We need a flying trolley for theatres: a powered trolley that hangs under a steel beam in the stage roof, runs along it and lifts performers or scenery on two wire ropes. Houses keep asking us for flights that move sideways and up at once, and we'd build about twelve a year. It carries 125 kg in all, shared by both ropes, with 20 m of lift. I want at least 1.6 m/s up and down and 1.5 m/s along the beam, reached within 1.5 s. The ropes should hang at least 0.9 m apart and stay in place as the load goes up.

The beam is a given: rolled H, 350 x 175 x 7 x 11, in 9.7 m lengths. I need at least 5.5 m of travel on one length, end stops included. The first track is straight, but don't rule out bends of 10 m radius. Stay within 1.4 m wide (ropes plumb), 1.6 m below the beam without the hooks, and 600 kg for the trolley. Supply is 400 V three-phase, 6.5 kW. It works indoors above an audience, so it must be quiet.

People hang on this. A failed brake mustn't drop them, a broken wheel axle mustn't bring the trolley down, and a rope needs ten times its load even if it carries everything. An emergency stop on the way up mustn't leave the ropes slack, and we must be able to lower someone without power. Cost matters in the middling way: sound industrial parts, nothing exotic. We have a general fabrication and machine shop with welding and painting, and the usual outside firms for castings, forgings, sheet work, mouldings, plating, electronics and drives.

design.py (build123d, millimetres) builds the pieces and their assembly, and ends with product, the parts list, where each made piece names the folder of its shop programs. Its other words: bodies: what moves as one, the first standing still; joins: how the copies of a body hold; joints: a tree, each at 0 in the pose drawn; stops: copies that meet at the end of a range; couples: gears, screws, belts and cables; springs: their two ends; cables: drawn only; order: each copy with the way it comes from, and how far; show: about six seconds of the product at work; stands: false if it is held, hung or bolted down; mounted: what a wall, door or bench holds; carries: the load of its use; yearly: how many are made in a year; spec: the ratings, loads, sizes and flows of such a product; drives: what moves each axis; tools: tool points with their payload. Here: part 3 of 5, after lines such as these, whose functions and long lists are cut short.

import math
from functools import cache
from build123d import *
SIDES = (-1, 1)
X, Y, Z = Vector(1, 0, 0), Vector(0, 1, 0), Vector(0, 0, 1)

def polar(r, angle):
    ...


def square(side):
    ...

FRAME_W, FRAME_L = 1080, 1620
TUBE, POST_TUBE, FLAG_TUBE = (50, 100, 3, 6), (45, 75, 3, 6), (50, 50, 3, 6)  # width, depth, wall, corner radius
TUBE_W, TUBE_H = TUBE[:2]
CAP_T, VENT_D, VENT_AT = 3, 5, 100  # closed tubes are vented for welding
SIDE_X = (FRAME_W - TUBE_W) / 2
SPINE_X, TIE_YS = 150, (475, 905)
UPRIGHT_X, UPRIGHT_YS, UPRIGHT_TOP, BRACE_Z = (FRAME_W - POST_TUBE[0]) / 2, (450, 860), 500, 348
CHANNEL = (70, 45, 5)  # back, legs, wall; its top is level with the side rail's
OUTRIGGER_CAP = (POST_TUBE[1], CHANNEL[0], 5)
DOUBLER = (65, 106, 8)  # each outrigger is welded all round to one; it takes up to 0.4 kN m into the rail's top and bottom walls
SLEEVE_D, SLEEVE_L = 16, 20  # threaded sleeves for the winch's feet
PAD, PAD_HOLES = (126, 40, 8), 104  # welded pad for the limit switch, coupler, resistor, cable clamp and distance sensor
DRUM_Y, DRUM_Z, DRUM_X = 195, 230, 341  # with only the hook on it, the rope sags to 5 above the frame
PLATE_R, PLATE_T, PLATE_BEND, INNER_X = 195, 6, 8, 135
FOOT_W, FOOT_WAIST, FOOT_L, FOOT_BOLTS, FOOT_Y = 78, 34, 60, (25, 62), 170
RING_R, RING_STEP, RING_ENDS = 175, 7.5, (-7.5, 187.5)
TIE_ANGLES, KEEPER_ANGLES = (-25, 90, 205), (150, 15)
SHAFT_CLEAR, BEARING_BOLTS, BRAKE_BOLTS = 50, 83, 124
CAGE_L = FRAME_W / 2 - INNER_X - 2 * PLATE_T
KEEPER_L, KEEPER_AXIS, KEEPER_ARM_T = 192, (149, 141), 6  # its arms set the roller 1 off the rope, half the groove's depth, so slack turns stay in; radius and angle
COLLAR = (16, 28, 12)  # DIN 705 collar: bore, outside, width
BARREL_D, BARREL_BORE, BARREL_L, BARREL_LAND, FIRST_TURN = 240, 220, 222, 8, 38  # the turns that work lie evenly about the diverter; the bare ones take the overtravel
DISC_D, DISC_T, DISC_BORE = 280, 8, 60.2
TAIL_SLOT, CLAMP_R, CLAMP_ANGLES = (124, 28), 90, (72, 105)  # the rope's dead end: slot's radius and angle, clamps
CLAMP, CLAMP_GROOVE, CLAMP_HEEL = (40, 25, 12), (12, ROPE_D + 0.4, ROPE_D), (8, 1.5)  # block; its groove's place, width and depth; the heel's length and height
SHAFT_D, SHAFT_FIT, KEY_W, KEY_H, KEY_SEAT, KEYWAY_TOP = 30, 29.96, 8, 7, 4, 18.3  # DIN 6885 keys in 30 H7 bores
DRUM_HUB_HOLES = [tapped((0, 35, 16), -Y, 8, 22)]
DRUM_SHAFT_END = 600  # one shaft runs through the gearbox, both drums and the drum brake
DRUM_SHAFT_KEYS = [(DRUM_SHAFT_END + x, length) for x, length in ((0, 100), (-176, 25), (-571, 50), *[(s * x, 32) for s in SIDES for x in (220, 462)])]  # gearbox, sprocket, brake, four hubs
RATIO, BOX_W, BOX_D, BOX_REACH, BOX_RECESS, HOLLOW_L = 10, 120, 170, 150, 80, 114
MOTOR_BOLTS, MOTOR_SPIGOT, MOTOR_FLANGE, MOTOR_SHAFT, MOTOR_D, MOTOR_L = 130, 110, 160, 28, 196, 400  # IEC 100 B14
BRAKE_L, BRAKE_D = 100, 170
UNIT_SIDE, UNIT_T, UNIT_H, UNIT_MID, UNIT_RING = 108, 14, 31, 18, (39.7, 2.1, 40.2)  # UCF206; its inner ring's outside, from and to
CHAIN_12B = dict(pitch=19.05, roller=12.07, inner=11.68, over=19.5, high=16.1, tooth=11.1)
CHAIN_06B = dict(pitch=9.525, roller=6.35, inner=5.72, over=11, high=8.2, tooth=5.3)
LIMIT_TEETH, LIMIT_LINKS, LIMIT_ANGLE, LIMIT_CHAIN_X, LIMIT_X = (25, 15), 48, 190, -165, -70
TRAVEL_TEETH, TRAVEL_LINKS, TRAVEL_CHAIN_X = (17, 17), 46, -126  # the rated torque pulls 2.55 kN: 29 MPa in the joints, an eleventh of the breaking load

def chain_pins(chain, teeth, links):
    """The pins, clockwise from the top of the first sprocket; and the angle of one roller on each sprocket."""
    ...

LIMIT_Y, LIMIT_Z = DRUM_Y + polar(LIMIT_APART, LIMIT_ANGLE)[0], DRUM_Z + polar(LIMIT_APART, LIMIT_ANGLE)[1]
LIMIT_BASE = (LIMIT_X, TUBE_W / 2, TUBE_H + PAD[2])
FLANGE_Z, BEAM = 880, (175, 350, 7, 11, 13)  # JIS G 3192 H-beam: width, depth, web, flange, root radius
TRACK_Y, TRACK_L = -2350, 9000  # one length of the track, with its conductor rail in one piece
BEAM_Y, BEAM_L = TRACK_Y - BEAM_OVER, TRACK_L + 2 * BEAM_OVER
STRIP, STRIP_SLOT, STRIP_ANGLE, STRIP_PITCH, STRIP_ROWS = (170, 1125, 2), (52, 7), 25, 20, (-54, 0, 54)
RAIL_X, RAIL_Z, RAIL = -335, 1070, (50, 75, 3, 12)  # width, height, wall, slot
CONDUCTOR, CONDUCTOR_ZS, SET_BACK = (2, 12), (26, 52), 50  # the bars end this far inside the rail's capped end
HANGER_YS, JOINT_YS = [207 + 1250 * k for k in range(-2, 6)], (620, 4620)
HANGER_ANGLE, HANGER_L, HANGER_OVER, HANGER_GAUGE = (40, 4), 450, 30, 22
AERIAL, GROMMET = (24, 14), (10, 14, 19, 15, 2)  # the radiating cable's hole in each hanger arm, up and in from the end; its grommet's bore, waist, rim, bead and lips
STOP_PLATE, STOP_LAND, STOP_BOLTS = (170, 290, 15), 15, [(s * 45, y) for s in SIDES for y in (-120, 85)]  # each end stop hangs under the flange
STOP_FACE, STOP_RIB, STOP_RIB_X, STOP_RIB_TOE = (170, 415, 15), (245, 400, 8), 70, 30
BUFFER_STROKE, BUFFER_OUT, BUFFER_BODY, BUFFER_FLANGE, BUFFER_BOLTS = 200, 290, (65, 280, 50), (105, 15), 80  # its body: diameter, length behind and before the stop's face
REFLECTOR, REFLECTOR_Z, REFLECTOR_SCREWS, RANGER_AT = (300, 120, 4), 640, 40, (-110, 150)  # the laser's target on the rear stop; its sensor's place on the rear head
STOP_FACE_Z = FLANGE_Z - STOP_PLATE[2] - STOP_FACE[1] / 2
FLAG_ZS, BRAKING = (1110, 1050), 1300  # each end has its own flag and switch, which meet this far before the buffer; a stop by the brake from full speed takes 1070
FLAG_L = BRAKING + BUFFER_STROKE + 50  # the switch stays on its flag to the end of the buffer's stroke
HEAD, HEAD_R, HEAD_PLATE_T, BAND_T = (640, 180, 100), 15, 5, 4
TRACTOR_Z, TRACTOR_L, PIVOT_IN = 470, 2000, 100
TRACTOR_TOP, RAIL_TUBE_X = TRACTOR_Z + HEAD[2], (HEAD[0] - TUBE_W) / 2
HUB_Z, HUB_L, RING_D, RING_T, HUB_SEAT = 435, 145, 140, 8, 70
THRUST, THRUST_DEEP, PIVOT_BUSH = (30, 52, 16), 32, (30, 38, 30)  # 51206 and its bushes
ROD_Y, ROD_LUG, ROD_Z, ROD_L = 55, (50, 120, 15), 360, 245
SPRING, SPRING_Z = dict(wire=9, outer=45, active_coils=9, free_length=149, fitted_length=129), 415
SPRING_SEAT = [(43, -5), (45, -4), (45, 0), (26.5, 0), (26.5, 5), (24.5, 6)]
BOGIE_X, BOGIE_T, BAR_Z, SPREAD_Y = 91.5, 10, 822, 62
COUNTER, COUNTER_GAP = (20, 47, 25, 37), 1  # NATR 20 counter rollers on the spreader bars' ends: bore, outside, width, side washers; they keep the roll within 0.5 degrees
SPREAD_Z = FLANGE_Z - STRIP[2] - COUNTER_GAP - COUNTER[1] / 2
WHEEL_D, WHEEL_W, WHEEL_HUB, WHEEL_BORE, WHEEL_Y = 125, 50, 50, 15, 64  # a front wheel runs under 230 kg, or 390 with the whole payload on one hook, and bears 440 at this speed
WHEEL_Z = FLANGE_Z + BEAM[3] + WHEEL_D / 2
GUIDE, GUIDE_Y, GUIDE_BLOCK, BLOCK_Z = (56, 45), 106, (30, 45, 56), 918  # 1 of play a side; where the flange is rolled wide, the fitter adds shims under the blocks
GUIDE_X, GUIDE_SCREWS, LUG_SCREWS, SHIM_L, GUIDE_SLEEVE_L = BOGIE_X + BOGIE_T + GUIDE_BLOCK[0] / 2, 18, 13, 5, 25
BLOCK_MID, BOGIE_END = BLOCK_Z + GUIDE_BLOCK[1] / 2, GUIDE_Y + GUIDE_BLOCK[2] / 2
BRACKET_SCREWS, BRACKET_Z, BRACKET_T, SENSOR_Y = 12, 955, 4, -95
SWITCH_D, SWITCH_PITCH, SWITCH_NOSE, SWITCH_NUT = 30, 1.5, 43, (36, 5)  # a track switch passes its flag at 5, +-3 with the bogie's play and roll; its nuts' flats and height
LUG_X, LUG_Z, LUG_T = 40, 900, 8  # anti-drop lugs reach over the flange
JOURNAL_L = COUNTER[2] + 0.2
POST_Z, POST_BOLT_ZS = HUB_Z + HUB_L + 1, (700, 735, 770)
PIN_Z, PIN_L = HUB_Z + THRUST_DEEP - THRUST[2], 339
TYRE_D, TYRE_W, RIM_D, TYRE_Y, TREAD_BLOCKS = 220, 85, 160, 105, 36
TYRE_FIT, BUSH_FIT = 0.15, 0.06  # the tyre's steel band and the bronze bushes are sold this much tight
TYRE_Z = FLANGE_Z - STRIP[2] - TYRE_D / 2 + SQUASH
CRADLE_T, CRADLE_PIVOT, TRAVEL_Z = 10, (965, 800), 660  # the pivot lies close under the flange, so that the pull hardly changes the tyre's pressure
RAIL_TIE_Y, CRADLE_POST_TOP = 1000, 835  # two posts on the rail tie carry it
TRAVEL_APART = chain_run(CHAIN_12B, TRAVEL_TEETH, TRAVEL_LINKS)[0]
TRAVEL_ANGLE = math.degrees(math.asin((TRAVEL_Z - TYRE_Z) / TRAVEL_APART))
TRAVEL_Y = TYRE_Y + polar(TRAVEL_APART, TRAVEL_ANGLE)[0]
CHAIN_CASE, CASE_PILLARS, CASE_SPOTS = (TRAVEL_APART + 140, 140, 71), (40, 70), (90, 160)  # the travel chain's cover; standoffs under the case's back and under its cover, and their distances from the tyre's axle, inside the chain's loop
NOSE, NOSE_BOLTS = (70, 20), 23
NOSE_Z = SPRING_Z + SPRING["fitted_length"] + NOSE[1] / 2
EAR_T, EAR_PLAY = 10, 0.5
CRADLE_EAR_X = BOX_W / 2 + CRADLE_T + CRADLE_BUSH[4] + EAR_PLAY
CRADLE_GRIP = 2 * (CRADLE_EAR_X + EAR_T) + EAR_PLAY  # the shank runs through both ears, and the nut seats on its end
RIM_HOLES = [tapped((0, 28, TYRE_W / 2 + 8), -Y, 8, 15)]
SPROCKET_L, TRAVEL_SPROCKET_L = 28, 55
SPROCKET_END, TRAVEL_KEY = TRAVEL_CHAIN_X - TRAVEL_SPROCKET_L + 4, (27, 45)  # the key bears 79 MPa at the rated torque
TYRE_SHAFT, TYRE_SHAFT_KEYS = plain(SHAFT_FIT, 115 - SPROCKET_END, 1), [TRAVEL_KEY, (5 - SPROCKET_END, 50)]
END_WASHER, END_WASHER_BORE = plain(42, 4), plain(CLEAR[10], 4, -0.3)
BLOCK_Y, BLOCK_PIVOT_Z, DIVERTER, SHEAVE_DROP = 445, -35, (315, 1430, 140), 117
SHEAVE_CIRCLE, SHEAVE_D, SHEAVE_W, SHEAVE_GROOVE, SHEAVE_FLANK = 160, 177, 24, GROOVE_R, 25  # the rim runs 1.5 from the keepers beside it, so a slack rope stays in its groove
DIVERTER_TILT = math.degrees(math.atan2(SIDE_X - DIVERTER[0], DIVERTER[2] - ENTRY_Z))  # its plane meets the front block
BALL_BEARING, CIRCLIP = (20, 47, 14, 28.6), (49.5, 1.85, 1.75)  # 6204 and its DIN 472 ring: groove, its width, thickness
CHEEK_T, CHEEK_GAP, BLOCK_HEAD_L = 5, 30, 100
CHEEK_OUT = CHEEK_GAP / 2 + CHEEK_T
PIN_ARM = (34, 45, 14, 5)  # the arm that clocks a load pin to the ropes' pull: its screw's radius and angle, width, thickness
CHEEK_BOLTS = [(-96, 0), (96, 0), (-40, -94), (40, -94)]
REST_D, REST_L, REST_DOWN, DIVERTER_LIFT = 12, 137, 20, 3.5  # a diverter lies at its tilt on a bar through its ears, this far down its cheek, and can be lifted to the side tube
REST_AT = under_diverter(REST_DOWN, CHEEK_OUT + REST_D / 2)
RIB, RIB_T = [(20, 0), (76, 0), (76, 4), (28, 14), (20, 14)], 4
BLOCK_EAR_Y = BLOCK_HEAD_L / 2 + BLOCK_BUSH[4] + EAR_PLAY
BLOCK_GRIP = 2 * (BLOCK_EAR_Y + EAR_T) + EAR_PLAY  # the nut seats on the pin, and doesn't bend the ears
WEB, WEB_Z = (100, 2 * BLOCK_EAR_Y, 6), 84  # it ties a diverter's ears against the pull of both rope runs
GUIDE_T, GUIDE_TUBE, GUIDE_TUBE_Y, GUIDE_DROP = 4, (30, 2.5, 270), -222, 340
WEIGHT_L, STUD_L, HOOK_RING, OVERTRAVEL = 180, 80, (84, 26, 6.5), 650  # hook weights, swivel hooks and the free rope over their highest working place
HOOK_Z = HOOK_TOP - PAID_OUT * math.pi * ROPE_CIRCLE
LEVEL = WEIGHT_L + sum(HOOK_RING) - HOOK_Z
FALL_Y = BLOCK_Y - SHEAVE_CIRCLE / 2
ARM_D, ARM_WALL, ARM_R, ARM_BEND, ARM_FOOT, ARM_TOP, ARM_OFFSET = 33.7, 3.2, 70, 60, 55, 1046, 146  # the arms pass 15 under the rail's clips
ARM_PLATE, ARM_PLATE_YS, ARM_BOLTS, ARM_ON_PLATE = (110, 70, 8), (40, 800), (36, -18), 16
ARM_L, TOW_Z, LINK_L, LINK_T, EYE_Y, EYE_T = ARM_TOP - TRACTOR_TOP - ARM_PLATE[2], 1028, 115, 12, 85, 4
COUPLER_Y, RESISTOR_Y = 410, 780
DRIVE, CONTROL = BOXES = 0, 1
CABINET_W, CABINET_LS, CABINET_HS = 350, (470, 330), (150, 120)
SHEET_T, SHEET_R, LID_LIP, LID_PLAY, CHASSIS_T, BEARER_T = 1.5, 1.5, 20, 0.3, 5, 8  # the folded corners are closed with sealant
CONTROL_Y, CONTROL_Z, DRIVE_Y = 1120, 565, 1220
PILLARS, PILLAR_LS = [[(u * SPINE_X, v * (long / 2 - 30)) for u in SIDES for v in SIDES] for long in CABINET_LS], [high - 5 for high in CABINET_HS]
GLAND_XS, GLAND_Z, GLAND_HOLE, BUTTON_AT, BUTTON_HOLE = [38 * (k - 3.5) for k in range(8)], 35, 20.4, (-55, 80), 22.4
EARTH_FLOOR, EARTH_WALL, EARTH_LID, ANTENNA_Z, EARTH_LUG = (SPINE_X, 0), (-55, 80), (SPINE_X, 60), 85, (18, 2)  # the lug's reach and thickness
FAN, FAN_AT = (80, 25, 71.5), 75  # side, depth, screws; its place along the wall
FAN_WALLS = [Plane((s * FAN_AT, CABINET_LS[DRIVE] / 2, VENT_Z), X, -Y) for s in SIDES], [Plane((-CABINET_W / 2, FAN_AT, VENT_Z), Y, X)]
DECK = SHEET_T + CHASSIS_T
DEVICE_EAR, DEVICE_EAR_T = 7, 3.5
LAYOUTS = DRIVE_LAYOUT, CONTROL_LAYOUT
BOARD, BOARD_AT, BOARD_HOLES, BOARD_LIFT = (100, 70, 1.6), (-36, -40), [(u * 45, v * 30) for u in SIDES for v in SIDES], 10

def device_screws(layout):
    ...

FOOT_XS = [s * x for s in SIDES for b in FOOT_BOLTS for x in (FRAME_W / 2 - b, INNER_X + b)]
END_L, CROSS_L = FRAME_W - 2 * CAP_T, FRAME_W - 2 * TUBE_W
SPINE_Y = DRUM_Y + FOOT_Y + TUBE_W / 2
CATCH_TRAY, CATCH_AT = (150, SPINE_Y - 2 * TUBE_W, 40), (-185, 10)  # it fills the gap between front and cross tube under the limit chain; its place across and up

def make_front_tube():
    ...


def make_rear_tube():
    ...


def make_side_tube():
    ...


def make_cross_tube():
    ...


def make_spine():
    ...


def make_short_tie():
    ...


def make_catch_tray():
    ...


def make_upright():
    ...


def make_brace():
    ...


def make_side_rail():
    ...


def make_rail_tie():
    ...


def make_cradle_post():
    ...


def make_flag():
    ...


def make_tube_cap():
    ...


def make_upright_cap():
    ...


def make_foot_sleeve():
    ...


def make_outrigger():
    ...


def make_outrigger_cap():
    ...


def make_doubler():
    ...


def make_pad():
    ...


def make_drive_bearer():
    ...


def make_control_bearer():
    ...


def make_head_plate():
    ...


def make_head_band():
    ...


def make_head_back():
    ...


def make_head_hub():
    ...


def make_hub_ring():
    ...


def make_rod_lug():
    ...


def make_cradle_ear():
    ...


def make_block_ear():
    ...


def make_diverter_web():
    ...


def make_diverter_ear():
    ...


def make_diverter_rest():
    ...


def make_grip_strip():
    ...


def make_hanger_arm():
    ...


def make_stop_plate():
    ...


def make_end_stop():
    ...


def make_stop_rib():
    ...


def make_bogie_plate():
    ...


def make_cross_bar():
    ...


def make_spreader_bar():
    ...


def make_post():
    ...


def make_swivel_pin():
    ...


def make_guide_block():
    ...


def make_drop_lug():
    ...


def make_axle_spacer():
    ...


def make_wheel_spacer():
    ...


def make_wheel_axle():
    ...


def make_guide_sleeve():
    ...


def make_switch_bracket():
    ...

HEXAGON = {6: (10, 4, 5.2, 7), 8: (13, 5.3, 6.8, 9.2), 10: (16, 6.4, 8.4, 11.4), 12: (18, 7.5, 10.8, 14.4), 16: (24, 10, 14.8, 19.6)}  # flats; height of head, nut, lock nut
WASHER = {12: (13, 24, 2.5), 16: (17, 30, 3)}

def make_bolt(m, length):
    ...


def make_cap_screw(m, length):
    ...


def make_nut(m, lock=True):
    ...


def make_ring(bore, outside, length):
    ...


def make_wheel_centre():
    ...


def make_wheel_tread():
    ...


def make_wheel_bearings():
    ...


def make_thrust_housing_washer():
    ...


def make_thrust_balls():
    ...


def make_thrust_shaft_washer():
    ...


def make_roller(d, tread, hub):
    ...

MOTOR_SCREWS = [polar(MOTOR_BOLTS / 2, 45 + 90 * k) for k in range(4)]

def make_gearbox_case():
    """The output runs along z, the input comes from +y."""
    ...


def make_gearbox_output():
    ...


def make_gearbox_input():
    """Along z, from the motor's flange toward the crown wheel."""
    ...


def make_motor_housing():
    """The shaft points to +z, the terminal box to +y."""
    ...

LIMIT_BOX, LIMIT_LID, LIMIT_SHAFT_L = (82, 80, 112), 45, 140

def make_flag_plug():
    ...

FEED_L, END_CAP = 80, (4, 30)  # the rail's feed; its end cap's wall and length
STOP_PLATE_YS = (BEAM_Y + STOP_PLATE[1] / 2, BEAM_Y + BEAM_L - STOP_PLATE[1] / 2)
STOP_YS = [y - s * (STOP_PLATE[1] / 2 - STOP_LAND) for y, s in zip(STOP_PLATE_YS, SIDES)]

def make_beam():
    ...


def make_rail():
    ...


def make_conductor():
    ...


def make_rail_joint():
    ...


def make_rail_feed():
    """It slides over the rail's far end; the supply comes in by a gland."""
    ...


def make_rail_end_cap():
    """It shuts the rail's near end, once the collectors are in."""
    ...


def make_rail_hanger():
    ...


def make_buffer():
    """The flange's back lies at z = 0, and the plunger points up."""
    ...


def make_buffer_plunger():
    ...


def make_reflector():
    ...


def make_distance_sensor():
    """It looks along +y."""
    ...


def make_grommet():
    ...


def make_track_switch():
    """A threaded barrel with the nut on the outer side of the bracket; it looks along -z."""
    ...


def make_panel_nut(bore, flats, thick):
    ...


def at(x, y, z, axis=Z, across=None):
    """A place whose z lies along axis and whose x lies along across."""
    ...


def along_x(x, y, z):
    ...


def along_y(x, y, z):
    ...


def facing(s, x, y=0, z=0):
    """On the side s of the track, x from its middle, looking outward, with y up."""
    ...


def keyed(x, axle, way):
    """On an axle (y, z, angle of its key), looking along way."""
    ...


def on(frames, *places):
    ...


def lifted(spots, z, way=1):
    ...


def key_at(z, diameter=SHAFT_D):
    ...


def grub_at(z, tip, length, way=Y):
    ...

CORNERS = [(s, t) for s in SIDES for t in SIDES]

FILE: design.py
MID_Z, TRACTOR_MID = TUBE_H / 2, TRACTOR_Z + HEAD[2] / 2
HEADS = [at(0, -PIVOT_IN, 0, Z, X), at(0, TRACTOR_L + PIVOT_IN, 0, Z, -X)]
THRUSTS = on(HEADS, at(0, 0, HUB_Z + THRUST_DEEP, -Z))
BOGIE_SIDES = on(HEADS, *[facing(s, BOGIE_X) for s in SIDES])
WHEELS = on(BOGIE_SIDES, *[Pos(s * WHEEL_Y, WHEEL_Z, -SHIM_L - WHEEL_HUB) for s in SIDES])
GUIDES = on(HEADS, *[Pos(s * GUIDE_X, t * GUIDE_Y, BLOCK_Z - SHIM_L - GUIDE[1]) for s, t in CORNERS])
SPREADERS = on(HEADS, *[along_x(-BOGIE_X, s * SPREAD_Y, SPREAD_Z) for s in SIDES])
COUNTERS = on(SPREADERS, at(0, 0, JOURNAL_L, -Z), Pos(0, 0, 2 * BOGIE_X - JOURNAL_L))
STOP_PLATES = [at(0, y, FLANGE_Z - STOP_PLATE[2], Z, -X * s) for y, s in zip(STOP_PLATE_YS, SIDES)]
STOPS = [at(0, y, 0, -Y * s, X * s) for y, s in zip(STOP_YS, SIDES)]  # on a stop's face, looking at the trolley, with y up
BUFFERS = on(STOPS, Pos(0, TRACTOR_MID))
TRAVEL = [STOP_YS[0] + BUFFER_OUT + HEAD[1], STOP_YS[1] - BUFFER_OUT - HEAD[1] - TRACTOR_L]
FLAG_YS = [end + SENSOR_Y - PIVOT_IN + lead for end, lead in zip(TRAVEL, (BRAKING - FLAG_L, -BRAKING))]
FLAGS = [along_y(-(BEAM[2] + FLAG_TUBE[0]) / 2, y, z) for y, z in zip(FLAG_YS, FLAG_ZS)]
SWITCHES = [HEADS[0] * at(-BOGIE_X - BOGIE_T, SENSOR_Y, z, -X) for z in FLAG_ZS]

LIMIT_PHASES, TRAVEL_PHASES = chain_pins(CHAIN_06B, LIMIT_TEETH, LIMIT_LINKS)[1], chain_pins(CHAIN_12B, TRAVEL_TEETH, TRAVEL_LINKS)[1]
DRUM_AXLE, LIMIT_AXLE = (DRUM_Y, DRUM_Z, LIMIT_ANGLE + LIMIT_PHASES[0]), (LIMIT_Y, LIMIT_Z, LIMIT_ANGLE + LIMIT_PHASES[1])
TYRE_AXLE, OUT_AXLE = (TYRE_Y, TYRE_Z, TRAVEL_ANGLE + TRAVEL_PHASES[0]), (TRAVEL_Y, TRAVEL_Z, TRAVEL_ANGLE + TRAVEL_PHASES[1])
GEARBOXES = [at(0, y, z, X, -Z) for y, z, _ in (DRUM_AXLE, OUT_AXLE)]
MOTORS = [at(0, y + BOX_REACH, z, -Y, X) for y, z, _ in (DRUM_AXLE, OUT_AXLE)]
WINCH_PLATES = [at(x, DRUM_Y, DRUM_Z, X * way, Y * way) for x, way in ((-FRAME_W / 2, 1), (-INNER_X, -1), (INNER_X, 1), (FRAME_W / 2, -1))]
CAGES = [WINCH_PLATES[0] * Pos(0, 0, PLATE_T), WINCH_PLATES[2] * Pos(0, 0, PLATE_T)]
TIES = on(CAGES, *[Pos(*polar(RING_R, a)) for a in TIE_ANGLES])
KEEPERS, ARM_PIVOTS = on(CAGES, Pos(*polar(*KEEPER_AXIS)), Pos(*polar(RING_R, KEEPER_ANGLES[1]))), on(CAGES, Pos(*polar(RING_R, KEEPER_ANGLES[0])))
ROLLERS = [along_x(s * DRUM_X - KEEPER_L / 2, DRUM_Y, DRUM_Z) * Pos(*polar(*KEEPER_AXIS)) for s in SIDES]
COLLARS = on(ROLLERS, Pos(0, 0, -COLLAR[2] - 0.5), Pos(0, 0, KEEPER_L + 0.5))
BARRELS = [at(s * DRUM_X - BARREL_L / 2, DRUM_Y, DRUM_Z, X, -Z) for s in SIDES]
DISCS = on(BARRELS, at(0, 0, 0, -Z, -X), at(0, 0, BARREL_L + DISC_T, -Z, -X))
DRUM_HUBS = [keyed(s * DRUM_X + t * (BARREL_L / 2 + DISC_T), DRUM_AXLE, t) for s, t in CORNERS]
CLAMPS = on(DISCS[1::2], *[at(*polar(CLAMP_R, a), 0, -Z, Vector(polar(1, a))) for a in CLAMP_ANGLES])
DRUM_SHAFT_PLACE = keyed(-DRUM_SHAFT_END, DRUM_AXLE, 1)
DRUM_KEYS = [DRUM_SHAFT_PLACE * key_at(z) for z, _ in DRUM_SHAFT_KEYS]
UNITS = on(WINCH_PLATES[::3], Pos(0, 0, PLATE_T)) + [facing(s, BOX_W / 2 + CRADLE_T, TYRE_Y, TYRE_Z) for s in SIDES]
BRAKE = facing(-1, FRAME_W / 2, DRUM_Y, DRUM_Z)
SPROCKETS = [keyed(LIMIT_CHAIN_X, DRUM_AXLE, -1), keyed(LIMIT_CHAIN_X, LIMIT_AXLE, -1), keyed(TRAVEL_CHAIN_X, TYRE_AXLE, -1), keyed(TRAVEL_CHAIN_X, OUT_AXLE, -1)]
CRADLE_SIDES = [facing(s, BOX_W / 2 + CRADLE_T, *CRADLE_PIVOT) for s in SIDES]
CASE_FOOT = -BOX_W / 2 - CRADLE_T
CASE_BACK = CASE_FOOT - CASE_PILLARS[0] - SHEET_T
CASE_FACE = CASE_BACK - CASE_PILLARS[1] - SHEET_T
CASE_AXLE = (TYRE_Y, TYRE_Z, TRAVEL_ANGLE)
CASE_STUDS = [[keyed(x, CASE_AXLE, -1) * Pos(s, 0, 0) for s in CASE_SPOTS] for x in (CASE_FOOT, CASE_BACK, CASE_FACE)]
RAIL_TIE = (RAIL_TIE_Y + POST_TUBE[1] / 2, TRACTOR_Z + POST_TUBE[0] / 2)
CRADLE_POSTS = [(s * (CRADLE_EAR_X + EAR_T / 2), RAIL_TIE[0]) for s in SIDES]
HANGER_ARMS = [along_x(RAIL_X - HANGER_OVER, y - HANGER_GAUGE, FLANGE_Z + BEAM[1]) for y in HANGER_YS]
FEET = [(x, DRUM_Y + s * FOOT_Y) for s in SIDES for x in FOOT_XS]
PADS = [at(*LIMIT_BASE, Z, X), at(-RAIL_TUBE_X, COUPLER_Y, TRACTOR_TOP + PAD[2], Z, Y), at(SPINE_X, RESISTOR_Y, TUBE_H + PAD[2], Z, Y), at(0, RAIL_TIE_Y - PAD[2], RAIL_TIE[1], -Y, X),
        at(RANGER_AT[0], TRACTOR_L + RANGER_AT[1], TRACTOR_TOP + PAD[2], Z, X)]

PIVOTS = [Pos(s * SIDE_X, BLOCK_Y, BLOCK_PIVOT_Z) for s in SIDES] + [Pos(s * DIVERTER[0], *DIVERTER[1:]) for s in SIDES]
BLOCKS = [pivot * Rot(0, tilt, 0) * Pos(0, 0, -SHEAVE_DROP) for pivot, tilt in zip(PIVOTS, (0, 0, DIVERTER_TILT, -DIVERTER_TILT))]
CHEEKS = on(BLOCKS, *[facing(s, CHEEK_GAP / 2) for s in SIDES])
AXLES = [block * facing(s, 0) for block, s in zip(BLOCKS, SIDES * 2)]  # z points to the pin's head
GUIDE_TUBES = on(BLOCKS[:2], *[along_y(s * (CHEEK_OUT + GUIDE_T / 2), GUIDE_TUBE_Y, -GUIDE_DROP) for s in SIDES])
HOOKS = [Pos(s * SIDE_X, FALL_Y, HOOK_Z) for s in SIDES]

LINK_X = RAIL_X - EYE_T / 2 - LINK_T
ARM_X, ARM_YS = LINK_X + LINK_T + ARM_D / 2, [y + ARM_ON_PLATE for y in ARM_PLATE_YS]
TOW_YS = (ARM_YS[0] - ARM_OFFSET, ARM_YS[1])
COLLECTORS = [at(RAIL_X, y + way * (LINK_L + EYE_Y), RAIL_Z, Z, X * way) for y, way in zip(TOW_YS, (1, -1))]
ARM_SPOTS = [(s * ARM_BOLTS[0] - RAIL_TUBE_X, y + ARM_BOLTS[1]) for y in ARM_PLATE_YS for s in SIDES]
EYE_YS = [y + way * LINK_L for y, way in zip(TOW_YS, (1, -1))]
CABINETS = [at(0, DRIVE_Y, TUBE_H + BEARER_T, Z, X), facing(-1, HEAD[0] / 2 + BEARER_T, CONTROL_Y, CONTROL_Z)]
LIDS = [CABINETS[box] * at(0, 0, DECK + PILLAR_LS[box] + SHEET_T, -Z, X) for box in BOXES]
FANS = [CABINETS[box] * Location(wall.offset(SHEET_T)) for box in BOXES for wall in FAN_WALLS[box]]
GLANDS = [CABINETS[box] * at(x, -CABINET_LS[box] / 2, GLAND_Z, -Y) for box in BOXES for x in GLAND_XS]
EARTHS = [on([CABINETS[box]], at(*EARTH_FLOOR, DECK, Z, -Y), at(CABINET_W / 2 - SHEET_T, *EARTH_WALL, -X, -Y), at(EARTH_LID[0], -EARTH_LID[1], DECK + PILLAR_LS[box], -Z, -Y)) for box in BOXES]  # frame, wall, lid
ANTENNA = CABINETS[CONTROL] * at(0, CABINET_LS[CONTROL] / 2, ANTENNA_Z, Y)
BOARD_PLACE = CABINETS[1] * Pos(*BOARD_AT, DECK + BOARD_LIFT)


def devices(kind):
    return [cabinet * Pos(x, y, DECK) for cabinet, layout in zip(CABINETS, LAYOUTS) for name, x, y in layout if name == kind]


def bar_ends(bars, out):
    return on(bars, at(0, 0, -out, -Z), Pos(0, 0, CAGE_L + out))


PLACES = {
    # Track
    "Track beam": [Pos(0, BEAM_Y, FLANGE_Z)],
    "Grip strip": [Pos(0, TRACK_Y + (k + 0.5) * STRIP[1], FLANGE_Z - STRIP[2]) for k in range(TRACK_L // STRIP[1])],
    "Hanger arm": HANGER_ARMS,
    "Grommet": on(HANGER_ARMS, at(0, *AERIAL, X)),
    "Flag": FLAGS,
    "Flag plug": on(FLAGS, Rot(180, 0, 0), Pos(0, 0, FLAG_L)),
    "Stop plate": STOP_PLATES,
    "End stop": on(STOPS, Pos(0, STOP_FACE_Z, -STOP_FACE[2])),
    "Stop rib": on(STOPS, *[at(s * STOP_RIB_X - STOP_RIB[2] / 2, FLANGE_Z - STOP_PLATE[2], -STOP_FACE[2], X, -Z) for s in SIDES]),
    "Stop bolt": on(STOP_PLATES, *lifted(STOP_BOLTS, STOP_PLATE[2] + BEAM[3])),
    "Stop nut": on(STOP_PLATES, *lifted(STOP_BOLTS, 0, -1)),
    "Buffer": BUFFERS,
    "Buffer plunger": BUFFERS,
    "Buffer bolt": on(BUFFERS, *lifted(square(BUFFER_BOLTS), BUFFER_FLANGE[1])),
    "Buffer nut": on(BUFFERS, *lifted(square(BUFFER_BOLTS), -STOP_FACE[2], -1)),
    "Reflector": [STOPS[1] * Pos(0, REFLECTOR_Z)],
    "Reflector bolt": [STOPS[1] * Pos(s * REFLECTOR_SCREWS, REFLECTOR_Z, REFLECTOR[2]) for s in SIDES],
    "Conductor rail": [Pos(RAIL_X, TRACK_Y + TRACK_L / 2, RAIL_Z)],
    "Conductor": [Pos(RAIL_X + s * ((RAIL[0] - CONDUCTOR[0]) / 2 - RAIL[2]), TRACK_Y + (TRACK_L + SET_BACK) / 2, RAIL_Z + z) for s in SIDES for z in CONDUCTOR_ZS],

    "Rail joint clip": [Pos(RAIL_X, y, RAIL_Z) for y in JOINT_YS],
    "Rail feed clip": [Pos(RAIL_X, TRACK_Y + TRACK_L - FEED_L / 2, RAIL_Z)],
    "Rail end cap clip": [Pos(RAIL_X, TRACK_Y + END_CAP[1] / 2, RAIL_Z)],
    "Rail hanger clip": [Pos(RAIL_X, y, RAIL_Z) for y in HANGER_YS],
    "Hanger nut": [Pos(RAIL_X, y, FLANGE_Z + BEAM[1] + HANGER_ANGLE[1]) for y in HANGER_YS],
    # Lower frame
    "Front tube": [along_x(-END_L / 2, TUBE_W / 2, MID_Z)],
    "Rear tube": [along_x(-END_L / 2, FRAME_L - TUBE_W / 2, MID_Z)],
    "Side tube": [along_y(s * SIDE_X, TUBE_W, MID_Z) for s in SIDES],
    "Cross tube": [along_x(-CROSS_L / 2, DRUM_Y + FOOT_Y, MID_Z)],
    "Spine": [along_y(s * SPINE_X, SPINE_Y, MID_Z) for s in SIDES],
    "Short tie": [facing(s, SPINE_X + TUBE_W / 2, y, MID_Z) for s in SIDES for y in TIE_YS],
    "Catch tray": [Pos(CATCH_AT[0], DRUM_Y, CATCH_AT[1])],
    "Tube cap": [facing(s, END_L / 2, y, MID_Z) for y in (TUBE_W / 2, FRAME_L - TUBE_W / 2) for s in SIDES],
    "Foot sleeve": lifted(FEET, TUBE_H - SLEEVE_L),
    "Upright": [Pos(s * UPRIGHT_X, y + POST_TUBE[1] / 2, TUBE_H) for s in SIDES for y in UPRIGHT_YS],
    "Upright cap": [Pos(s * UPRIGHT_X, y + POST_TUBE[1] / 2, UPRIGHT_TOP - CAP_T) for s in SIDES for y in UPRIGHT_YS] + lifted(CRADLE_POSTS, CRADLE_POST_TOP - CAP_T),
    "Brace": [along_y(s * UPRIGHT_X, UPRIGHT_YS[0] + POST_TUBE[1], BRACE_Z) for s in SIDES],
    "Outrigger": [at(x, y + CHANNEL[1], UPRIGHT_TOP + CHANNEL[0] / 2, X, Z) for x in (OUTRIGGER_CAP[2] - FRAME_W / 2, HEAD[0] / 2 + DOUBLER[2]) for y in UPRIGHT_YS],
    "Outrigger cap": [facing(s, FRAME_W / 2 - OUTRIGGER_CAP[2], y + POST_TUBE[1] / 2, UPRIGHT_TOP + CHANNEL[0] / 2) for s in SIDES for y in UPRIGHT_YS],
    "Doubler": [facing(s, HEAD[0] / 2, y + CHANNEL[1] / 2, TRACTOR_Z + DOUBLER[1] / 2) for s in SIDES for y in UPRIGHT_YS],
    "Block ear": on(PIVOTS[:2], at(0, -BLOCK_EAR_Y, 0, -Y, X), at(0, BLOCK_EAR_Y + EAR_T, 0, -Y, X)),
    "Diverter ear": [pivot * at(0, t * (BLOCK_EAR_Y + EAR_T / 2) + s * EAR_T / 2, 0, -Y * s, X * s) for pivot, s in zip(PIVOTS[2:], SIDES) for t in SIDES],
    "Diverter web": [Pos(s * (SPINE_X + (TUBE_W + WEB[0]) / 2), DIVERTER[1], WEB_Z) for s in SIDES],
    "Diverter rest": [pivot * along_y(s * REST_AT[0], -REST_L / 2, REST_AT[1]) for pivot, s in zip(PIVOTS[2:], SIDES)],
    "Pad": on(PADS, Pos(0, 0, -PAD[2])),
    "Drive bearer": [CABINETS[DRIVE] * Pos(s * SPINE_X, 0, -BEARER_T) for s in SIDES],
    "Control bearer": [CABINETS[CONTROL] * Pos(s * SPINE_X, 0, -BEARER_T) for s in SIDES],
    # Tractor frame
    "Side rail": [along_y(s * RAIL_TUBE_X, 0, TRACTOR_MID) for s in SIDES],
    "Rail tie": [at(TUBE_W - HEAD[0] / 2, *RAIL_TIE, X, -Z)],
    "Cradle post": lifted(CRADLE_POSTS, TRACTOR_Z + POST_TUBE[0]),
    "Head plate": on(HEADS, Pos(0, 0, TRACTOR_Z), Pos(0, 0, TRACTOR_TOP - HEAD_PLATE_T)),
    "Head band": on(HEADS, at(0, PIVOT_IN - HEAD[1], TRACTOR_MID, Y, X)),
    "Head back": on(HEADS, at(0, PIVOT_IN - BAND_T, TRACTOR_MID, Y, X)),
    "Head hub": on(HEADS, Pos(0, 0, HUB_Z)),
    "Hub ring": on(HEADS, Pos(0, 0, TRACTOR_Z - RING_T)),
    "Rod lug": [Pos(0, ROD_Y + 25 - ROD_LUG[1] / 2, TRACTOR_TOP)],
    "Cradle ear": [along_x(x, *CRADLE_PIVOT) for x in (-CRADLE_EAR_X - EAR_T, CRADLE_EAR_X)],
    "Swivel bush": on(HEADS, Pos(0, 0, HUB_Z + THRUST_DEEP), Pos(0, 0, HUB_Z + HUB_L - PIVOT_BUSH[2])),
    "Thrust bearing race": THRUSTS,
    "Thrust bearing balls": THRUSTS,
    "Thrust bearing washer": THRUSTS,
    # Bogies
    "Swivel pin": on(HEADS, Pos(0, 0, PIN_Z)),
    "Post": on(HEADS, Pos(0, 0, POST_Z)),
    "Post bolt": on(HEADS, *[at(0, -35, z, -Y) for z in POST_BOLT_ZS]),
    "Post nut": on(HEADS, *[at(0, 35, z, Y) for z in POST_BOLT_ZS]),
    "Cross bar": on(HEADS, at(-BOGIE_X, 0, BAR_Z, X, -Z)),
    "Spreader bar": SPREADERS,
    "Counter roller": on(COUNTERS, Pos(0, 0, 0.5)),
    "Counter roller race": COUNTERS,
    "Bogie plate": BOGIE_SIDES,
    "Cross washer": on(BOGIE_SIDES, Pos(0, BAR_Z, BOGIE_T)),
    "Cross bolt": on(BOGIE_SIDES, Pos(0, BAR_Z, BOGIE_T + WASHER[16][2])),
    "Spreader bolt": on(BOGIE_SIDES, *[Pos(s * SPREAD_Y, SPREAD_Z, BOGIE_T) for s in SIDES]),
    "Wheel centre": WHEELS,
    "Wheel tread": WHEELS,
    "Wheel bearing": WHEELS,
    "Wheel axle": WHEELS,
    "Wheel spacer": on(WHEELS, Pos(0, 0, WHEEL_HUB)),
    "Wheel washer": on(WHEELS, Pos(0, 0, WHEEL_HUB + SHIM_L + BOGIE_T)),
    "Wheel nut": on(WHEELS, Pos(0, 0, WHEEL_HUB + SHIM_L + BOGIE_T + WASHER[12][2])),
    "Axle spacer": on(GUIDES, Pos(0, 0, GUIDE[1])),
    "Guide block": on(HEADS, *[along_y(s * GUIDE_X, 0, BLOCK_MID) * at(0, 0, t * (BOGIE_END - GUIDE_BLOCK[2]), Z * t, X * t) for s, t in CORNERS]),
    "Guide block screw": on(HEADS, *[facing(s, GUIDE_X + GUIDE_BLOCK[0] / 2, t * GUIDE_Y + u * GUIDE_SCREWS, BLOCK_MID) for s, t in CORNERS for u in SIDES]),
    "Guide roller": GUIDES,
    "Guide roller bearing": GUIDES,
    "Guide sleeve": on(GUIDES, Pos(0, 0, -GUIDE_SLEEVE_L)),
    "Guide axle": on(GUIDES, at(0, 0, -GUIDE_SLEEVE_L, -Z)),
    "Drop lug": on(HEADS, *[at(0, t * (BOGIE_END + LUG_T / 2) + s * LUG_T / 2, 0, -Y * s, X * s) for s, t in CORNERS]),
    "Lug screw": on(HEADS, *[at(s * GUIDE_X, t * (BOGIE_END + LUG_T), BLOCK_MID + u * LUG_SCREWS, Y * t) for s, t in CORNERS for u in SIDES]),
    "Switch bracket": [HEADS[0] * along_x(-BOGIE_X - BOGIE_T - BRACKET_T, 0, 0)],
    "Bracket screw": [HEADS[0] * at(-BOGIE_X - BOGIE_T - BRACKET_T, s * BRACKET_SCREWS, BRACKET_Z, -X) for s in SIDES],
    "Track switch": SWITCHES,
    "Track switch nut": on(SWITCHES, Pos(0, 0, -SWITCH_NUT[1])),
    "Distance sensor": PADS[4:],
    # Motors and gearboxes
    "Hoist gearbox case": [GEARBOXES[0]],
    "Hoist gearbox output": [keyed(0, DRUM_AXLE, 1)],
    "Hoist gearbox input": [MOTORS[0]],
    "Hoist motor housing": [MOTORS[0]],
    "Hoist motor stator": [MOTORS[0]],
    "Hoist motor rotor": [MOTORS[0]],
    "Hoist motor bearing": on([MOTORS[0]], Pos(0, 0, -24), Pos(0, 0, -262)),
    "Hoist motor brake": [MOTORS[0]],
    "Hoist motor encoder": [MOTORS[0]],
    "Hoist motor cowl": [MOTORS[0]],
    "Travel gearbox case": [GEARBOXES[1]],
    "Travel gearbox output": [keyed(0, OUT_AXLE, 1)],
    "Travel gearbox input": [MOTORS[1]],
    "Travel motor housing": [MOTORS[1]],
    "Travel motor stator": [MOTORS[1]],
    "Travel motor rotor": [MOTORS[1]],
    "Travel motor bearing": on([MOTORS[1]], Pos(0, 0, -24), Pos(0, 0, -262)),
    "Travel motor brake": [MOTORS[1]],
    "Travel motor encoder": [MOTORS[1]],
    "Travel motor cowl": [MOTORS[1]],
    "Motor bolt": on(MOTORS, *lifted(MOTOR_SCREWS, 15)),
    "Gearbox key": DRUM_KEYS[:1],
    "Long key": [DRUM_KEYS[2], keyed(SPROCKET_END, TYRE_AXLE, 1) * key_at(TYRE_SHAFT_KEYS[1][0]), keyed(0, OUT_AXLE, 1) * key_at(0)] + on(MOTORS, key_at(32, MOTOR_SHAFT)),
    "Hub key": DRUM_KEYS[3:],
    "Sprocket key": DRUM_KEYS[1:2],
    "Travel key": [keyed(SPROCKET_END, axle, 1) * key_at(TRAVEL_KEY[0]) for axle in (TYRE_AXLE, OUT_AXLE)],
    "Bearing housing": UNITS,
    "Bearing inner ring": UNITS,
    "Grub screw": on(UNITS, grub_at(UNIT_RING[2] - 4.5, SHAFT_FIT / 2, 6, X)) + on(COLLARS, grub_at(COLLAR[2] / 2, COLLAR[0] / 2, 6, X)),
    "Sprocket screw": [place * grub_at(SPROCKET_L - 10, d / 2, 10) for place, d in zip(SPROCKETS, (SHAFT_FIT, 12))] + on(SPROCKETS[2:], grub_at(TRAVEL_SPROCKET_L - 10, SHAFT_FIT / 2, 10)),
    "Hub screw": on(DRUM_HUBS, grub_at(DRUM_HUB_HOLES[0]["at"][2], SHAFT_FIT / 2, 12)) + [keyed(0, TYRE_AXLE, 1) * grub_at(RIM_HOLES[0]["at"][2], SHAFT_FIT / 2, 12)],
    # Travel drive
    "Cradle plate": [along_x(x, 0, 0) for x in (-BOX_W / 2 - CRADLE_T, BOX_W / 2)],
    "Cradle nose": [along_x(-BOX_W / 2, ROD_Y, NOSE_Z)],
    "Cradle bolt": [facing(s, BOX_W / 2 + CRADLE_T, y, z) for s in SIDES for y, z in [(TRAVEL_Y + u, TRAVEL_Z + v) for u, v in square(BEARING_BOLTS)] + [(ROD_Y + t * NOSE_BOLTS, NOSE_Z) for t in SIDES]],
    "Cradle bush": CRADLE_SIDES,
    "Cradle pin": [at(CRADLE_EAR_X + EAR_T, *CRADLE_PIVOT, -X, Z)],
    "Cradle nut": [at(CRADLE_EAR_X + EAR_T - CRADLE_GRIP, *CRADLE_PIVOT, -X)],
    "Tyre bearing bolt": on(UNITS[2:], *lifted(square(BEARING_BOLTS), -CRADLE_T, -1)),
    "Tyre bearing nut": on(UNITS[2:], *lifted(square(BEARING_BOLTS), UNIT_T)),
    "Tyre shaft": [keyed(SPROCKET_END, TYRE_AXLE, 1)],
    "Rim": [keyed(0, TYRE_AXLE, 1)],
    "Tyre band": [keyed(0, TYRE_AXLE, 1)],
    "Tyre": [keyed(0, TYRE_AXLE, 1)],
    "Output shaft": [keyed(SPROCKET_END, OUT_AXLE, 1)],
    "End washer": [keyed(HOLLOW_L / 2, OUT_AXLE, 1)],
    "End bolt": [keyed(HOLLOW_L / 2 + END_WASHER[-1][1], OUT_AXLE, 1)],
    "Travel sprocket": SPROCKETS[2:],
    "Travel chain": [keyed(TRAVEL_CHAIN_X, (TYRE_Y, TYRE_Z, TRAVEL_ANGLE), 1)],
    "Chain case foot": CASE_STUDS[0],
    "Chain case back": [keyed(CASE_BACK, CASE_AXLE, 1) * Pos(TRAVEL_APART / 2, 0, 0)],
    "Chain case pillar": CASE_STUDS[1],
    "Chain case cover": [keyed(CASE_FACE, CASE_AXLE, 1) * Pos(TRAVEL_APART / 2, 0, 0)],
    "Chain case screw": CASE_STUDS[2],
    "Spring rod": [Pos(0, ROD_Y, ROD_Z + ROD_L)],
    "Preload spring": [Pos(0, ROD_Y, SPRING_Z)],
    "Spring seat": [Pos(0, ROD_Y, SPRING_Z)],
    "Rod nut": [Pos(0, ROD_Y, TRACTOR_TOP + ROD_LUG[2])] + [at(0, ROD_Y, SPRING_Z + SPRING_SEAT[0][1] - k * HEXAGON[16][2], -Z) for k in range(2)],
    # Winch
    "Gearbox spacer": [facing(s, BOX_W / 2, DRUM_Y, DRUM_Z) for s in SIDES],
    "Winch plate": WINCH_PLATES,
    "Spacer bolt": on(WINCH_PLATES[1:3], *lifted(square(BEARING_BOLTS), PLATE_T)),
    "Drum shaft": [DRUM_SHAFT_PLACE],
    "Barrel": BARRELS,
    "Drum flange": DISCS,
    "Drum hub": DRUM_HUBS,
    "Rope coil": BARRELS,
    "Rope clamp": CLAMPS,
    "Clamp screw": on(CLAMPS, Pos(0, 0, CLAMP[2])),
    "Drum bearing bolt": on(UNITS[:2], *lifted(square(BEARING_BOLTS), UNIT_T)),
    "Drum bearing nut": on(UNITS[:2], *lifted(square(BEARING_BOLTS), -PLATE_T, -1)),
    "Tie bar": TIES,
    "Tie bolt": bar_ends(TIES, PLATE_T),
    "Keeper shaft": KEEPERS,
    "Keeper bolt": bar_ends(KEEPERS[1::2], PLATE_T),
    "Keeper arm": on(KEEPERS[::2], Pos(0, 0, 0), Pos(0, 0, CAGE_L - KEEPER_ARM_T)),
    "Keeper arm bolt": bar_ends(ARM_PIVOTS, PLATE_T),
    "Keeper arm nut": on(ARM_PIVOTS, Pos(0, 0, KEEPER_ARM_T), at(0, 0, CAGE_L - KEEPER_ARM_T, -Z)),
    "Keeper roller": ROLLERS,
    "Collar": COLLARS,
    "Drum brake": [BRAKE],
    "Drum brake rotor": [keyed(-FRAME_W / 2, DRUM_AXLE, -1)],
    "Brake bolt": on([BRAKE], *lifted(square(BRAKE_BOLTS), BRAKE_L)),
    "Brake nut": on([BRAKE], *lifted(square(BRAKE_BOLTS), -PLATE_T, -1)),
    "Foot bolt": lifted(FEET, TUBE_H + PLATE_T),
    "Limit switch case": PADS[:1],
    "Limit switch lid": PADS[:1],
    "Limit switch shaft": [keyed(LIMIT_CHAIN_X - SPROCKET_L + LIMIT_SHAFT_L, LIMIT_AXLE, -1)],
    "Drum sprocket": SPROCKETS[:1],
    "Limit sprocket": SPROCKETS[1:2],
    "Limit chain": [keyed(LIMIT_CHAIN_X, (DRUM_Y, DRUM_Z, LIMIT_ANGLE), 1)],
    "Pad bolt": on(PADS, *[Pos(s * PAD_HOLES / 2, 0, 5) for s in SIDES]),
    # Pulley blocks and hooks
    "Block head": on(BLOCKS, along_y(0, -BLOCK_HEAD_L / 2, SHEAVE_DROP)),
    "Cheek": CHEEKS,
    "Cheek rib": on(CHEEKS, *[Rot(0, 0, 90 * k) * at(0, RIB_T / 2, CHEEK_T, -Y, X) for k in range(4)]),
    "Block bush": on(PIVOTS, *[at(0, s * BLOCK_HEAD_L / 2, 0, Y * s) for s in SIDES]),
    "Block pin": on(PIVOTS, at(0, BLOCK_EAR_Y + EAR_T, 0, -Y)),
    "Block nut": on(PIVOTS, at(0, BLOCK_EAR_Y + EAR_T - BLOCK_GRIP, 0, -Y)),
    "Sheave": on(AXLES, Pos(0, 0, -SHEAVE_W / 2)),
    "Sheave bearing outer ring": on(AXLES, Pos(0, 0, -BALL_BEARING[2] / 2)),
    "Sheave bearing inner ring": on(AXLES, Pos(0, 0, -BALL_BEARING[2] / 2)),
    "Sheave circlip": on(AXLES, Pos(0, 0, BALL_BEARING[2] / 2)),
    "Race spacer": on(AXLES, Pos(0, 0, -CHEEK_GAP / 2), Pos(0, 0, BALL_BEARING[2] / 2)),
    "Sheave pin": on(AXLES[:2], at(0, 0, CHEEK_OUT, -Z)),
    "Load pin": on(AXLES[2:], at(0, 0, CHEEK_OUT, -Z, Vector(polar(1, PIN_ARM[1])))),
    "Load pin screw": on(AXLES[2:], Pos(*polar(*PIN_ARM[:2]), CHEEK_OUT + PIN_ARM[3])),
    "Sheave nut": on(AXLES, at(0, 0, -CHEEK_OUT, -Z)),
    "Rope keeper": on(AXLES, *lifted(CHEEK_BOLTS, -CHEEK_GAP / 2)),
    "Cheek screw": on(AXLES[:2], *lifted(CHEEK_BOLTS[:2], CHEEK_OUT)) + on(AXLES[2:], *lifted(CHEEK_BOLTS, CHEEK_OUT)),
    "Cheek nut": on(AXLES[:2], *lifted(CHEEK_BOLTS[:2], -CHEEK_OUT, -1)) + on(AXLES[2:], *lifted(CHEEK_BOLTS, -CHEEK_OUT, -1)),
    "Guide plate": on(BLOCKS[:2], along_x(-CHEEK_OUT - GUIDE_T, 0, 0), along_x(CHEEK_OUT, 0, 0)),
    "Guide tube": GUIDE_TUBES,
    "Tube plug": on(GUIDE_TUBES, Rot(180, 0, 0), Pos(0, 0, GUIDE_TUBE[2])),
    "Guide plate screw": on(AXLES[:2], *lifted(CHEEK_BOLTS[2:], CHEEK_OUT + GUIDE_T)),
    "Guide plate nut": on(AXLES[:2], *lifted(CHEEK_BOLTS[2:], -CHEEK_OUT - GUIDE_T, -1)),
    "Hook weight": on(HOOKS, Pos(0, 0, -WEIGHT_L)),
    "Rope stud": HOOKS,
    "Swivel hook": on(HOOKS, at(0, 0, -WEIGHT_L, -Z, X)),
    # Collectors and tow arms
    "Clamp plate": [Pos(-RAIL_TUBE_X, y, z) for y in ARM_PLATE_YS for z in (TRACTOR_TOP, TRACTOR_Z - ARM_PLATE[2])],
    "Tow arm": [Pos(ARM_X, ARM_YS[0], ARM_TOP - ARM_L)],
    "Tow post": [Pos(ARM_X, ARM_YS[1], ARM_TOP - ARM_L)],
    "Arm plug": [Pos(ARM_X, y, ARM_TOP) for y in TOW_YS],
    "Arm clamp bolt": lifted(ARM_SPOTS, TRACTOR_Z - ARM_PLATE[2], -1),
    "Arm clamp nut": lifted(ARM_SPOTS, TRACTOR_TOP + ARM_PLATE[2]),
    "Tow link": [along_x(LINK_X, (y + eye) / 2, TOW_Z) for y, eye in zip(TOW_YS, EYE_YS)],
    "Tow bolt": [at(LINK_X, y, TOW_Z, -X) for y in TOW_YS],
    "Eye bolt": [at(LINK_X, y, TOW_Z, -X) for y in EYE_YS],
    "Tow nut": [at(ARM_X + ARM_D / 2, y, TOW_Z, X) for y in TOW_YS] + [at(RAIL_X + EYE_T / 2, y, TOW_Z, X) for y in EYE_YS],
    "Collector": COLLECTORS,
    "Coupler socket": PADS[1:2],
    "Coupler plug": PADS[1:2],
    # Cabinets
    "Drive cabinet": CABINETS[:1],
    "Control cabinet": CABINETS[1:],
    "Drive chassis": [CABINETS[0] * Pos(0, 0, SHEET_T)],
    "Control chassis": [CABINETS[1] * Pos(0, 0, SHEET_T)],
    "Drive pillar": on([CABINETS[DRIVE]], *lifted(PILLARS[DRIVE], DECK)),
    "Control pillar": on([CABINETS[CONTROL]], *lifted(PILLARS[CONTROL], DECK)),
    "Drive lid": LIDS[:1],
    "Control lid": LIDS[1:],
    "Lid screw": [lid * place for lid, pillars in zip(LIDS, PILLARS) for place in lifted(pillars, 0, -1)],
    "Gland": GLANDS,
    "Gland nut": on(GLANDS, at(0, 0, -SHEET_T, -Z)),
    "Isolator": [CABINETS[0] * at(-CABINET_W / 2, *BUTTON_AT, -X)],
    "Emergency stop": [CABINETS[1] * at(-CABINET_W / 2, *BUTTON_AT, -X)],
    "Switch nut": on(CABINETS, at(SHEET_T - CABINET_W / 2, *BUTTON_AT, X)),
    "Terminal rail": devices("Terminal rail"),
    "Breaker": devices("Breaker"),
    "Contactor": devices("Contactor"),
    "Inverter": devices("Inverter"),
    "Power supply": devices("Power supply"),
    "Controller": devices("Controller"),
    "Hold-up module": devices("Hold-up module"),
    "Brake relay": devices("Brake relay"),
    "Device screw": [place for cabinet, layout in zip(CABINETS, LAYOUTS) for place in on([cabinet], *lifted(device_screws(layout), DECK + DEVICE_EAR_T))],
    "Fan": FANS,
    "Fan screw": on(FANS, *lifted(square(FAN[2]), -SHEET_T, -1)),
    "Earth lug": EARTHS[DRIVE] + EARTHS[CONTROL],
    "Frame earth bolt": [lugs[0] * Pos(0, 0, EARTH_LUG[1]) for lugs in EARTHS],
    "Earth stud": [lug * at(0, 0, -SHEET_T, -Z) for lugs in EARTHS for lug in lugs[1:]],
    "Earth nut": [lug * Pos(0, 0, EARTH_LUG[1]) for lugs in EARTHS for lug in lugs[1:]],
    "Antenna": [ANTENNA],
    "Antenna nut": [ANTENNA * at(0, 0, -SHEET_T, -Z)],
    "Cable clamp": PADS[3:4],
    "Board pillar": on([BOARD_PLACE], *lifted(BOARD_HOLES, -BOARD_LIFT)),
    "Brake board": [BOARD_PLACE],
    "Board screw": on([BOARD_PLACE], *lifted(BOARD_HOLES, BOARD[2])),
    "Braking resistor": PADS[2:3],
}
PLACES = {name: on([Pos(0, 0, LEVEL)], *places) for name, places in PLACES.items()}

if __name__ == "__main__":
    assembly = Compound(children=[
        *[place * piece for piece in [make_beam()] for place in PLACES["Track beam"]],  # Track beam
        *[place * piece for piece in [make_grip_strip()] for place in PLACES["Grip strip"]],  # Grip strip
        *[place * piece for piece in [make_hanger_arm()] for place in PLACES["Hanger arm"]],  # Hanger arm
        *[place * piece for piece in [make_grommet()] for place in PLACES["Grommet"]],  # Grommet
        *[place * piece for piece in [make_flag()] for place in PLACES["Flag"]],  # Flag
        *[place * piece for piece in [make_flag_plug()] for place in PLACES["Flag plug"]],  # Flag plug
        *[place * piece for piece in [make_stop_plate()] for place in PLACES["Stop plate"]],  # Stop plate
        *[place * piece for piece in [make_end_stop()] for place in PLACES["End stop"]],  # End stop
        *[place * piece for piece in [make_stop_rib()] for place in PLACES["Stop rib"]],  # Stop rib
        *[place * piece for piece in [make_bolt(12, 45)] for place in PLACES["Stop bolt"]],  # Stop bolt
        *[place * piece for piece in [make_nut(12)] for place in PLACES["Stop nut"]],  # Stop nut
        *[place * piece for piece in [make_buffer()] for place in PLACES["Buffer"]],  # Buffer
        *[place * piece for piece in [make_buffer_plunger()] for place in PLACES["Buffer plunger"]],  # Buffer plunger
        *[place * piece for piece in [make_bolt(10, 45)] for place in PLACES["Buffer bolt"]],  # Buffer bolt
        *[place * piece for piece in [make_nut(10)] for place in PLACES["Buffer nut"]],  # Buffer nut
        *[place * piece for piece in [make_reflector()] for place in PLACES["Reflector"]],  # Reflector
        *[place * piece for piece in [make_bolt(6, 16)] for place in PLACES["Reflector bolt"]],  # Reflector bolt
        *[place * piece for piece in [make_rail()] for place in PLACES["Conductor rail"]],  # Conductor rail
        *[place * piece for piece in [make_conductor()] for place in PLACES["Conductor"]],  # Conductor
        *[place * piece for piece in [make_rail_joint()] for place in PLACES["Rail joint clip"]],  # Rail joint clip
        *[place * piece for piece in [make_rail_feed()] for place in PLACES["Rail feed clip"]],  # Rail feed clip
        *[place * piece for piece in [make_rail_end_cap()] for place in PLACES["Rail end cap clip"]],  # Rail end cap clip
        *[place * piece for piece in [make_rail_hanger()] for place in PLACES["Rail hanger clip"]],  # Rail hanger clip
        *[place * piece for piece in [make_nut(10)] for place in PLACES["Hanger nut"]],  # Hanger nut
        *[place * piece for piece in [make_front_tube()] for place in PLACES["Front tube"]],  # Front tube
        *[place * piece for piece in [make_rear_tube()] for place in PLACES["Rear tube"]],  # Rear tube
        *[place * piece for piece in [make_side_tube()] for place in PLACES["Side tube"]],  # Side tube
        *[place * piece for piece in [make_cross_tube()] for place in PLACES["Cross tube"]],  # Cross tube
        *[place * piece for piece in [make_spine()] for place in PLACES["Spine"]],  # Spine
        *[place * piece for piece in [make_short_tie()] for place in PLACES["Short tie"]],  # Short tie
        *[place * piece for piece in [make_catch_tray()] for place in PLACES["Catch tray"]],  # Catch tray
        *[place * piece for piece in [make_tube_cap()] for place in PLACES["Tube cap"]],  # Tube cap
        *[place * piece for piece in [make_foot_sleeve()] for place in PLACES["Foot sleeve"]],  # Foot sleeve
        *[place * piece for piece in [make_upright()] for place in PLACES["Upright"]],  # Upright
        *[place * piece for piece in [make_upright_cap()] for place in PLACES["Upright cap"]],  # Upright cap
        *[place * piece for piece in [make_brace()] for place in PLACES["Brace"]],  # Brace
        *[place * piece for piece in [make_outrigger()] for place in PLACES["Outrigger"]],  # Outrigger
        *[place * piece for piece in [make_outrigger_cap()] for place in PLACES["Outrigger cap"]],  # Outrigger cap
        *[place * piece for piece in [make_doubler()] for place in PLACES["Doubler"]],  # Doubler
        *[place * piece for piece in [make_block_ear()] for place in PLACES["Block ear"]],  # Block ear
        *[place * piece for piece in [make_diverter_ear()] for place in PLACES["Diverter ear"]],  # Diverter ear
        *[place * piece for piece in [make_diverter_web()] for place in PLACES["Diverter web"]],  # Diverter web
        *[place * piece for piece in [make_diverter_rest()] for place in PLACES["Diverter rest"]],  # Diverter rest
        *[place * piece for piece in [make_pad()] for place in PLACES["Pad"]],  # Pad
        *[place * piece for piece in [make_drive_bearer()] for place in PLACES["Drive bearer"]],  # Drive bearer
        *[place * piece for piece in [make_control_bearer()] for place in PLACES["Control bearer"]],  # Control bearer
        *[place * piece for piece in [make_side_rail()] for place in PLACES["Side rail"]],  # Side rail
        *[place * piece for piece in [make_rail_tie()] for place in PLACES["Rail tie"]],  # Rail tie
        *[place * piece for piece in [make_cradle_post()] for place in PLACES["Cradle post"]],  # Cradle post
        *[place * piece for piece in [make_head_plate()] for place in PLACES["Head plate"]],  # Head plate
        *[place * piece for piece in [make_head_band()] for place in PLACES["Head band"]],  # Head band
        *[place * piece for piece in [make_head_back()] for place in PLACES["Head back"]],  # Head back
        *[place * piece for piece in [make_head_hub()] for place in PLACES["Head hub"]],  # Head hub
        *[place * piece for piece in [make_hub_ring()] for place in PLACES["Hub ring"]],  # Hub ring
        *[place * piece for piece in [make_rod_lug()] for place in PLACES["Rod lug"]],  # Rod lug

        *[place * piece for piece in [make_cradle_ear()] for place in PLACES["Cradle ear"]],  # Cradle ear
        *[place * piece for piece in [make_ring(PIVOT_BUSH[0], PIVOT_BUSH[1] + BUSH_FIT, PIVOT_BUSH[2])] for place in PLACES["Swivel bush"]],  # Swivel bush
        *[place * piece for piece in [make_thrust_housing_washer()] for place in PLACES["Thrust bearing race"]],  # Thrust bearing race
        *[place * piece for piece in [make_thrust_balls()] for place in PLACES["Thrust bearing balls"]],  # Thrust bearing balls
        *[place * piece for piece in [make_thrust_shaft_washer()] for place in PLACES["Thrust bearing washer"]],  # Thrust bearing washer
        *[place * piece for piece in [make_swivel_pin()] for place in PLACES["Swivel pin"]],  # Swivel pin
        *[place * piece for piece in [make_post()] for place in PLACES["Post"]],  # Post
        *[place * piece for piece in [make_bolt(10, 90)] for place in PLACES["Post bolt"]],  # Post bolt
        *[place * piece for piece in [make_nut(10)] for place in PLACES["Post nut"]],  # Post nut
        *[place * piece for piece in [make_cross_bar()] for place in PLACES["Cross bar"]],  # Cross bar
        *[place * piece for piece in [make_spreader_bar()] for place in PLACES["Spreader bar"]],  # Spreader bar
        *[place * piece for piece in [make_ring(COUNTER[3] + 0.1, COUNTER[1], COUNTER[2] - 1)] for place in PLACES["Counter roller"]],  # Counter roller
        *[place * piece for piece in [make_ring(COUNTER[0], COUNTER[3], COUNTER[2])] for place in PLACES["Counter roller race"]],  # Counter roller race
        *[place * piece for piece in [make_bogie_plate()] for place in PLACES["Bogie plate"]],  # Bogie plate
        *[place * piece for piece in [make_ring(*WASHER[16])] for place in PLACES["Cross washer"]],  # Cross washer
        *[place * piece for piece in [make_bolt(16, 40)] for place in PLACES["Cross bolt"]],  # Cross bolt
        *[place * piece for piece in [make_bolt(12, 30)] for place in PLACES["Spreader bolt"]],  # Spreader bolt
        *[place * piece for piece in [make_wheel_centre()] for place in PLACES["Wheel centre"]],  # Wheel centre
        *[place * piece for piece in [make_wheel_tread()] for place in PLACES["Wheel tread"]],  # Wheel tread
        *[place * piece for piece in [make_wheel_bearings()] for place in PLACES["Wheel bearing"]],  # Wheel bearing
        *[place * piece for piece in [make_wheel_axle()] for place in PLACES["Wheel axle"]],  # Wheel axle
        *[place * piece for piece in [make_wheel_spacer()] for place in PLACES["Wheel spacer"]],  # Wheel spacer
        *[place * piece for piece in [make_ring(*WASHER[12])] for place in PLACES["Wheel washer"]],  # Wheel washer
        *[place * piece for piece in [make_nut(12)] for place in PLACES["Wheel nut"]],  # Wheel nut
        *[place * piece for piece in [make_axle_spacer()] for place in PLACES["Axle spacer"]],  # Axle spacer
        *[place * piece for piece in [make_guide_block()] for place in PLACES["Guide block"]],  # Guide block
        *[place * piece for piece in [make_cap_screw(8, 40)] for place in PLACES["Guide block screw"]],  # Guide block screw
        *[place * piece for piece in [make_roller(GUIDE[0], GUIDE[1] - 2, GUIDE[1])] for place in PLACES["Guide roller"]],  # Guide roller
        *[place * piece for piece in [make_ring(12, 20, GUIDE[1])] for place in PLACES["Guide roller bearing"]],  # Guide roller bearing
        *[place * piece for piece in [make_guide_sleeve()] for place in PLACES["Guide sleeve"]],  # Guide sleeve
        *[place * piece for piece in [make_cap_screw(12, 100)] for place in PLACES["Guide axle"]],  # Guide axle
        *[place * piece for piece in [make_drop_lug()] for place in PLACES["Drop lug"]],  # Drop lug
        *[place * piece for piece in [make_cap_screw(8, 16)] for place in PLACES["Lug screw"]],  # Lug screw
        *[place * piece for piece in [make_switch_bracket()] for place in PLACES["Switch bracket"]],  # Switch bracket
        *[place * piece for piece in [make_cap_screw(8, 12)] for place in PLACES["Bracket screw"]],  # Bracket screw
        *[place * piece for piece in [make_track_switch()] for place in PLACES["Track switch"]],  # Track switch
        *[place * piece for piece in [make_panel_nut(SWITCH_D, *SWITCH_NUT)] for place in PLACES["Track switch nut"]],  # Track switch nut
        *[place * piece for piece in [make_distance_sensor()] for place in PLACES["Distance sensor"]],  # Distance sensor
        *[place * piece for piece in [make_gearbox_case()] for place in PLACES["Hoist gearbox case"]],  # Hoist gearbox case
        *[place * piece for piece in [make_gearbox_output()] for place in PLACES["Hoist gearbox output"]],  # Hoist gearbox output
        *[place * piece for piece in [make_gearbox_input()] for place in PLACES["Hoist gearbox input"]],  # Hoist gearbox input
        *[place * piece for piece in [make_motor_housing()] for place in PLACES["Hoist motor housing"]],  # Hoist motor housing
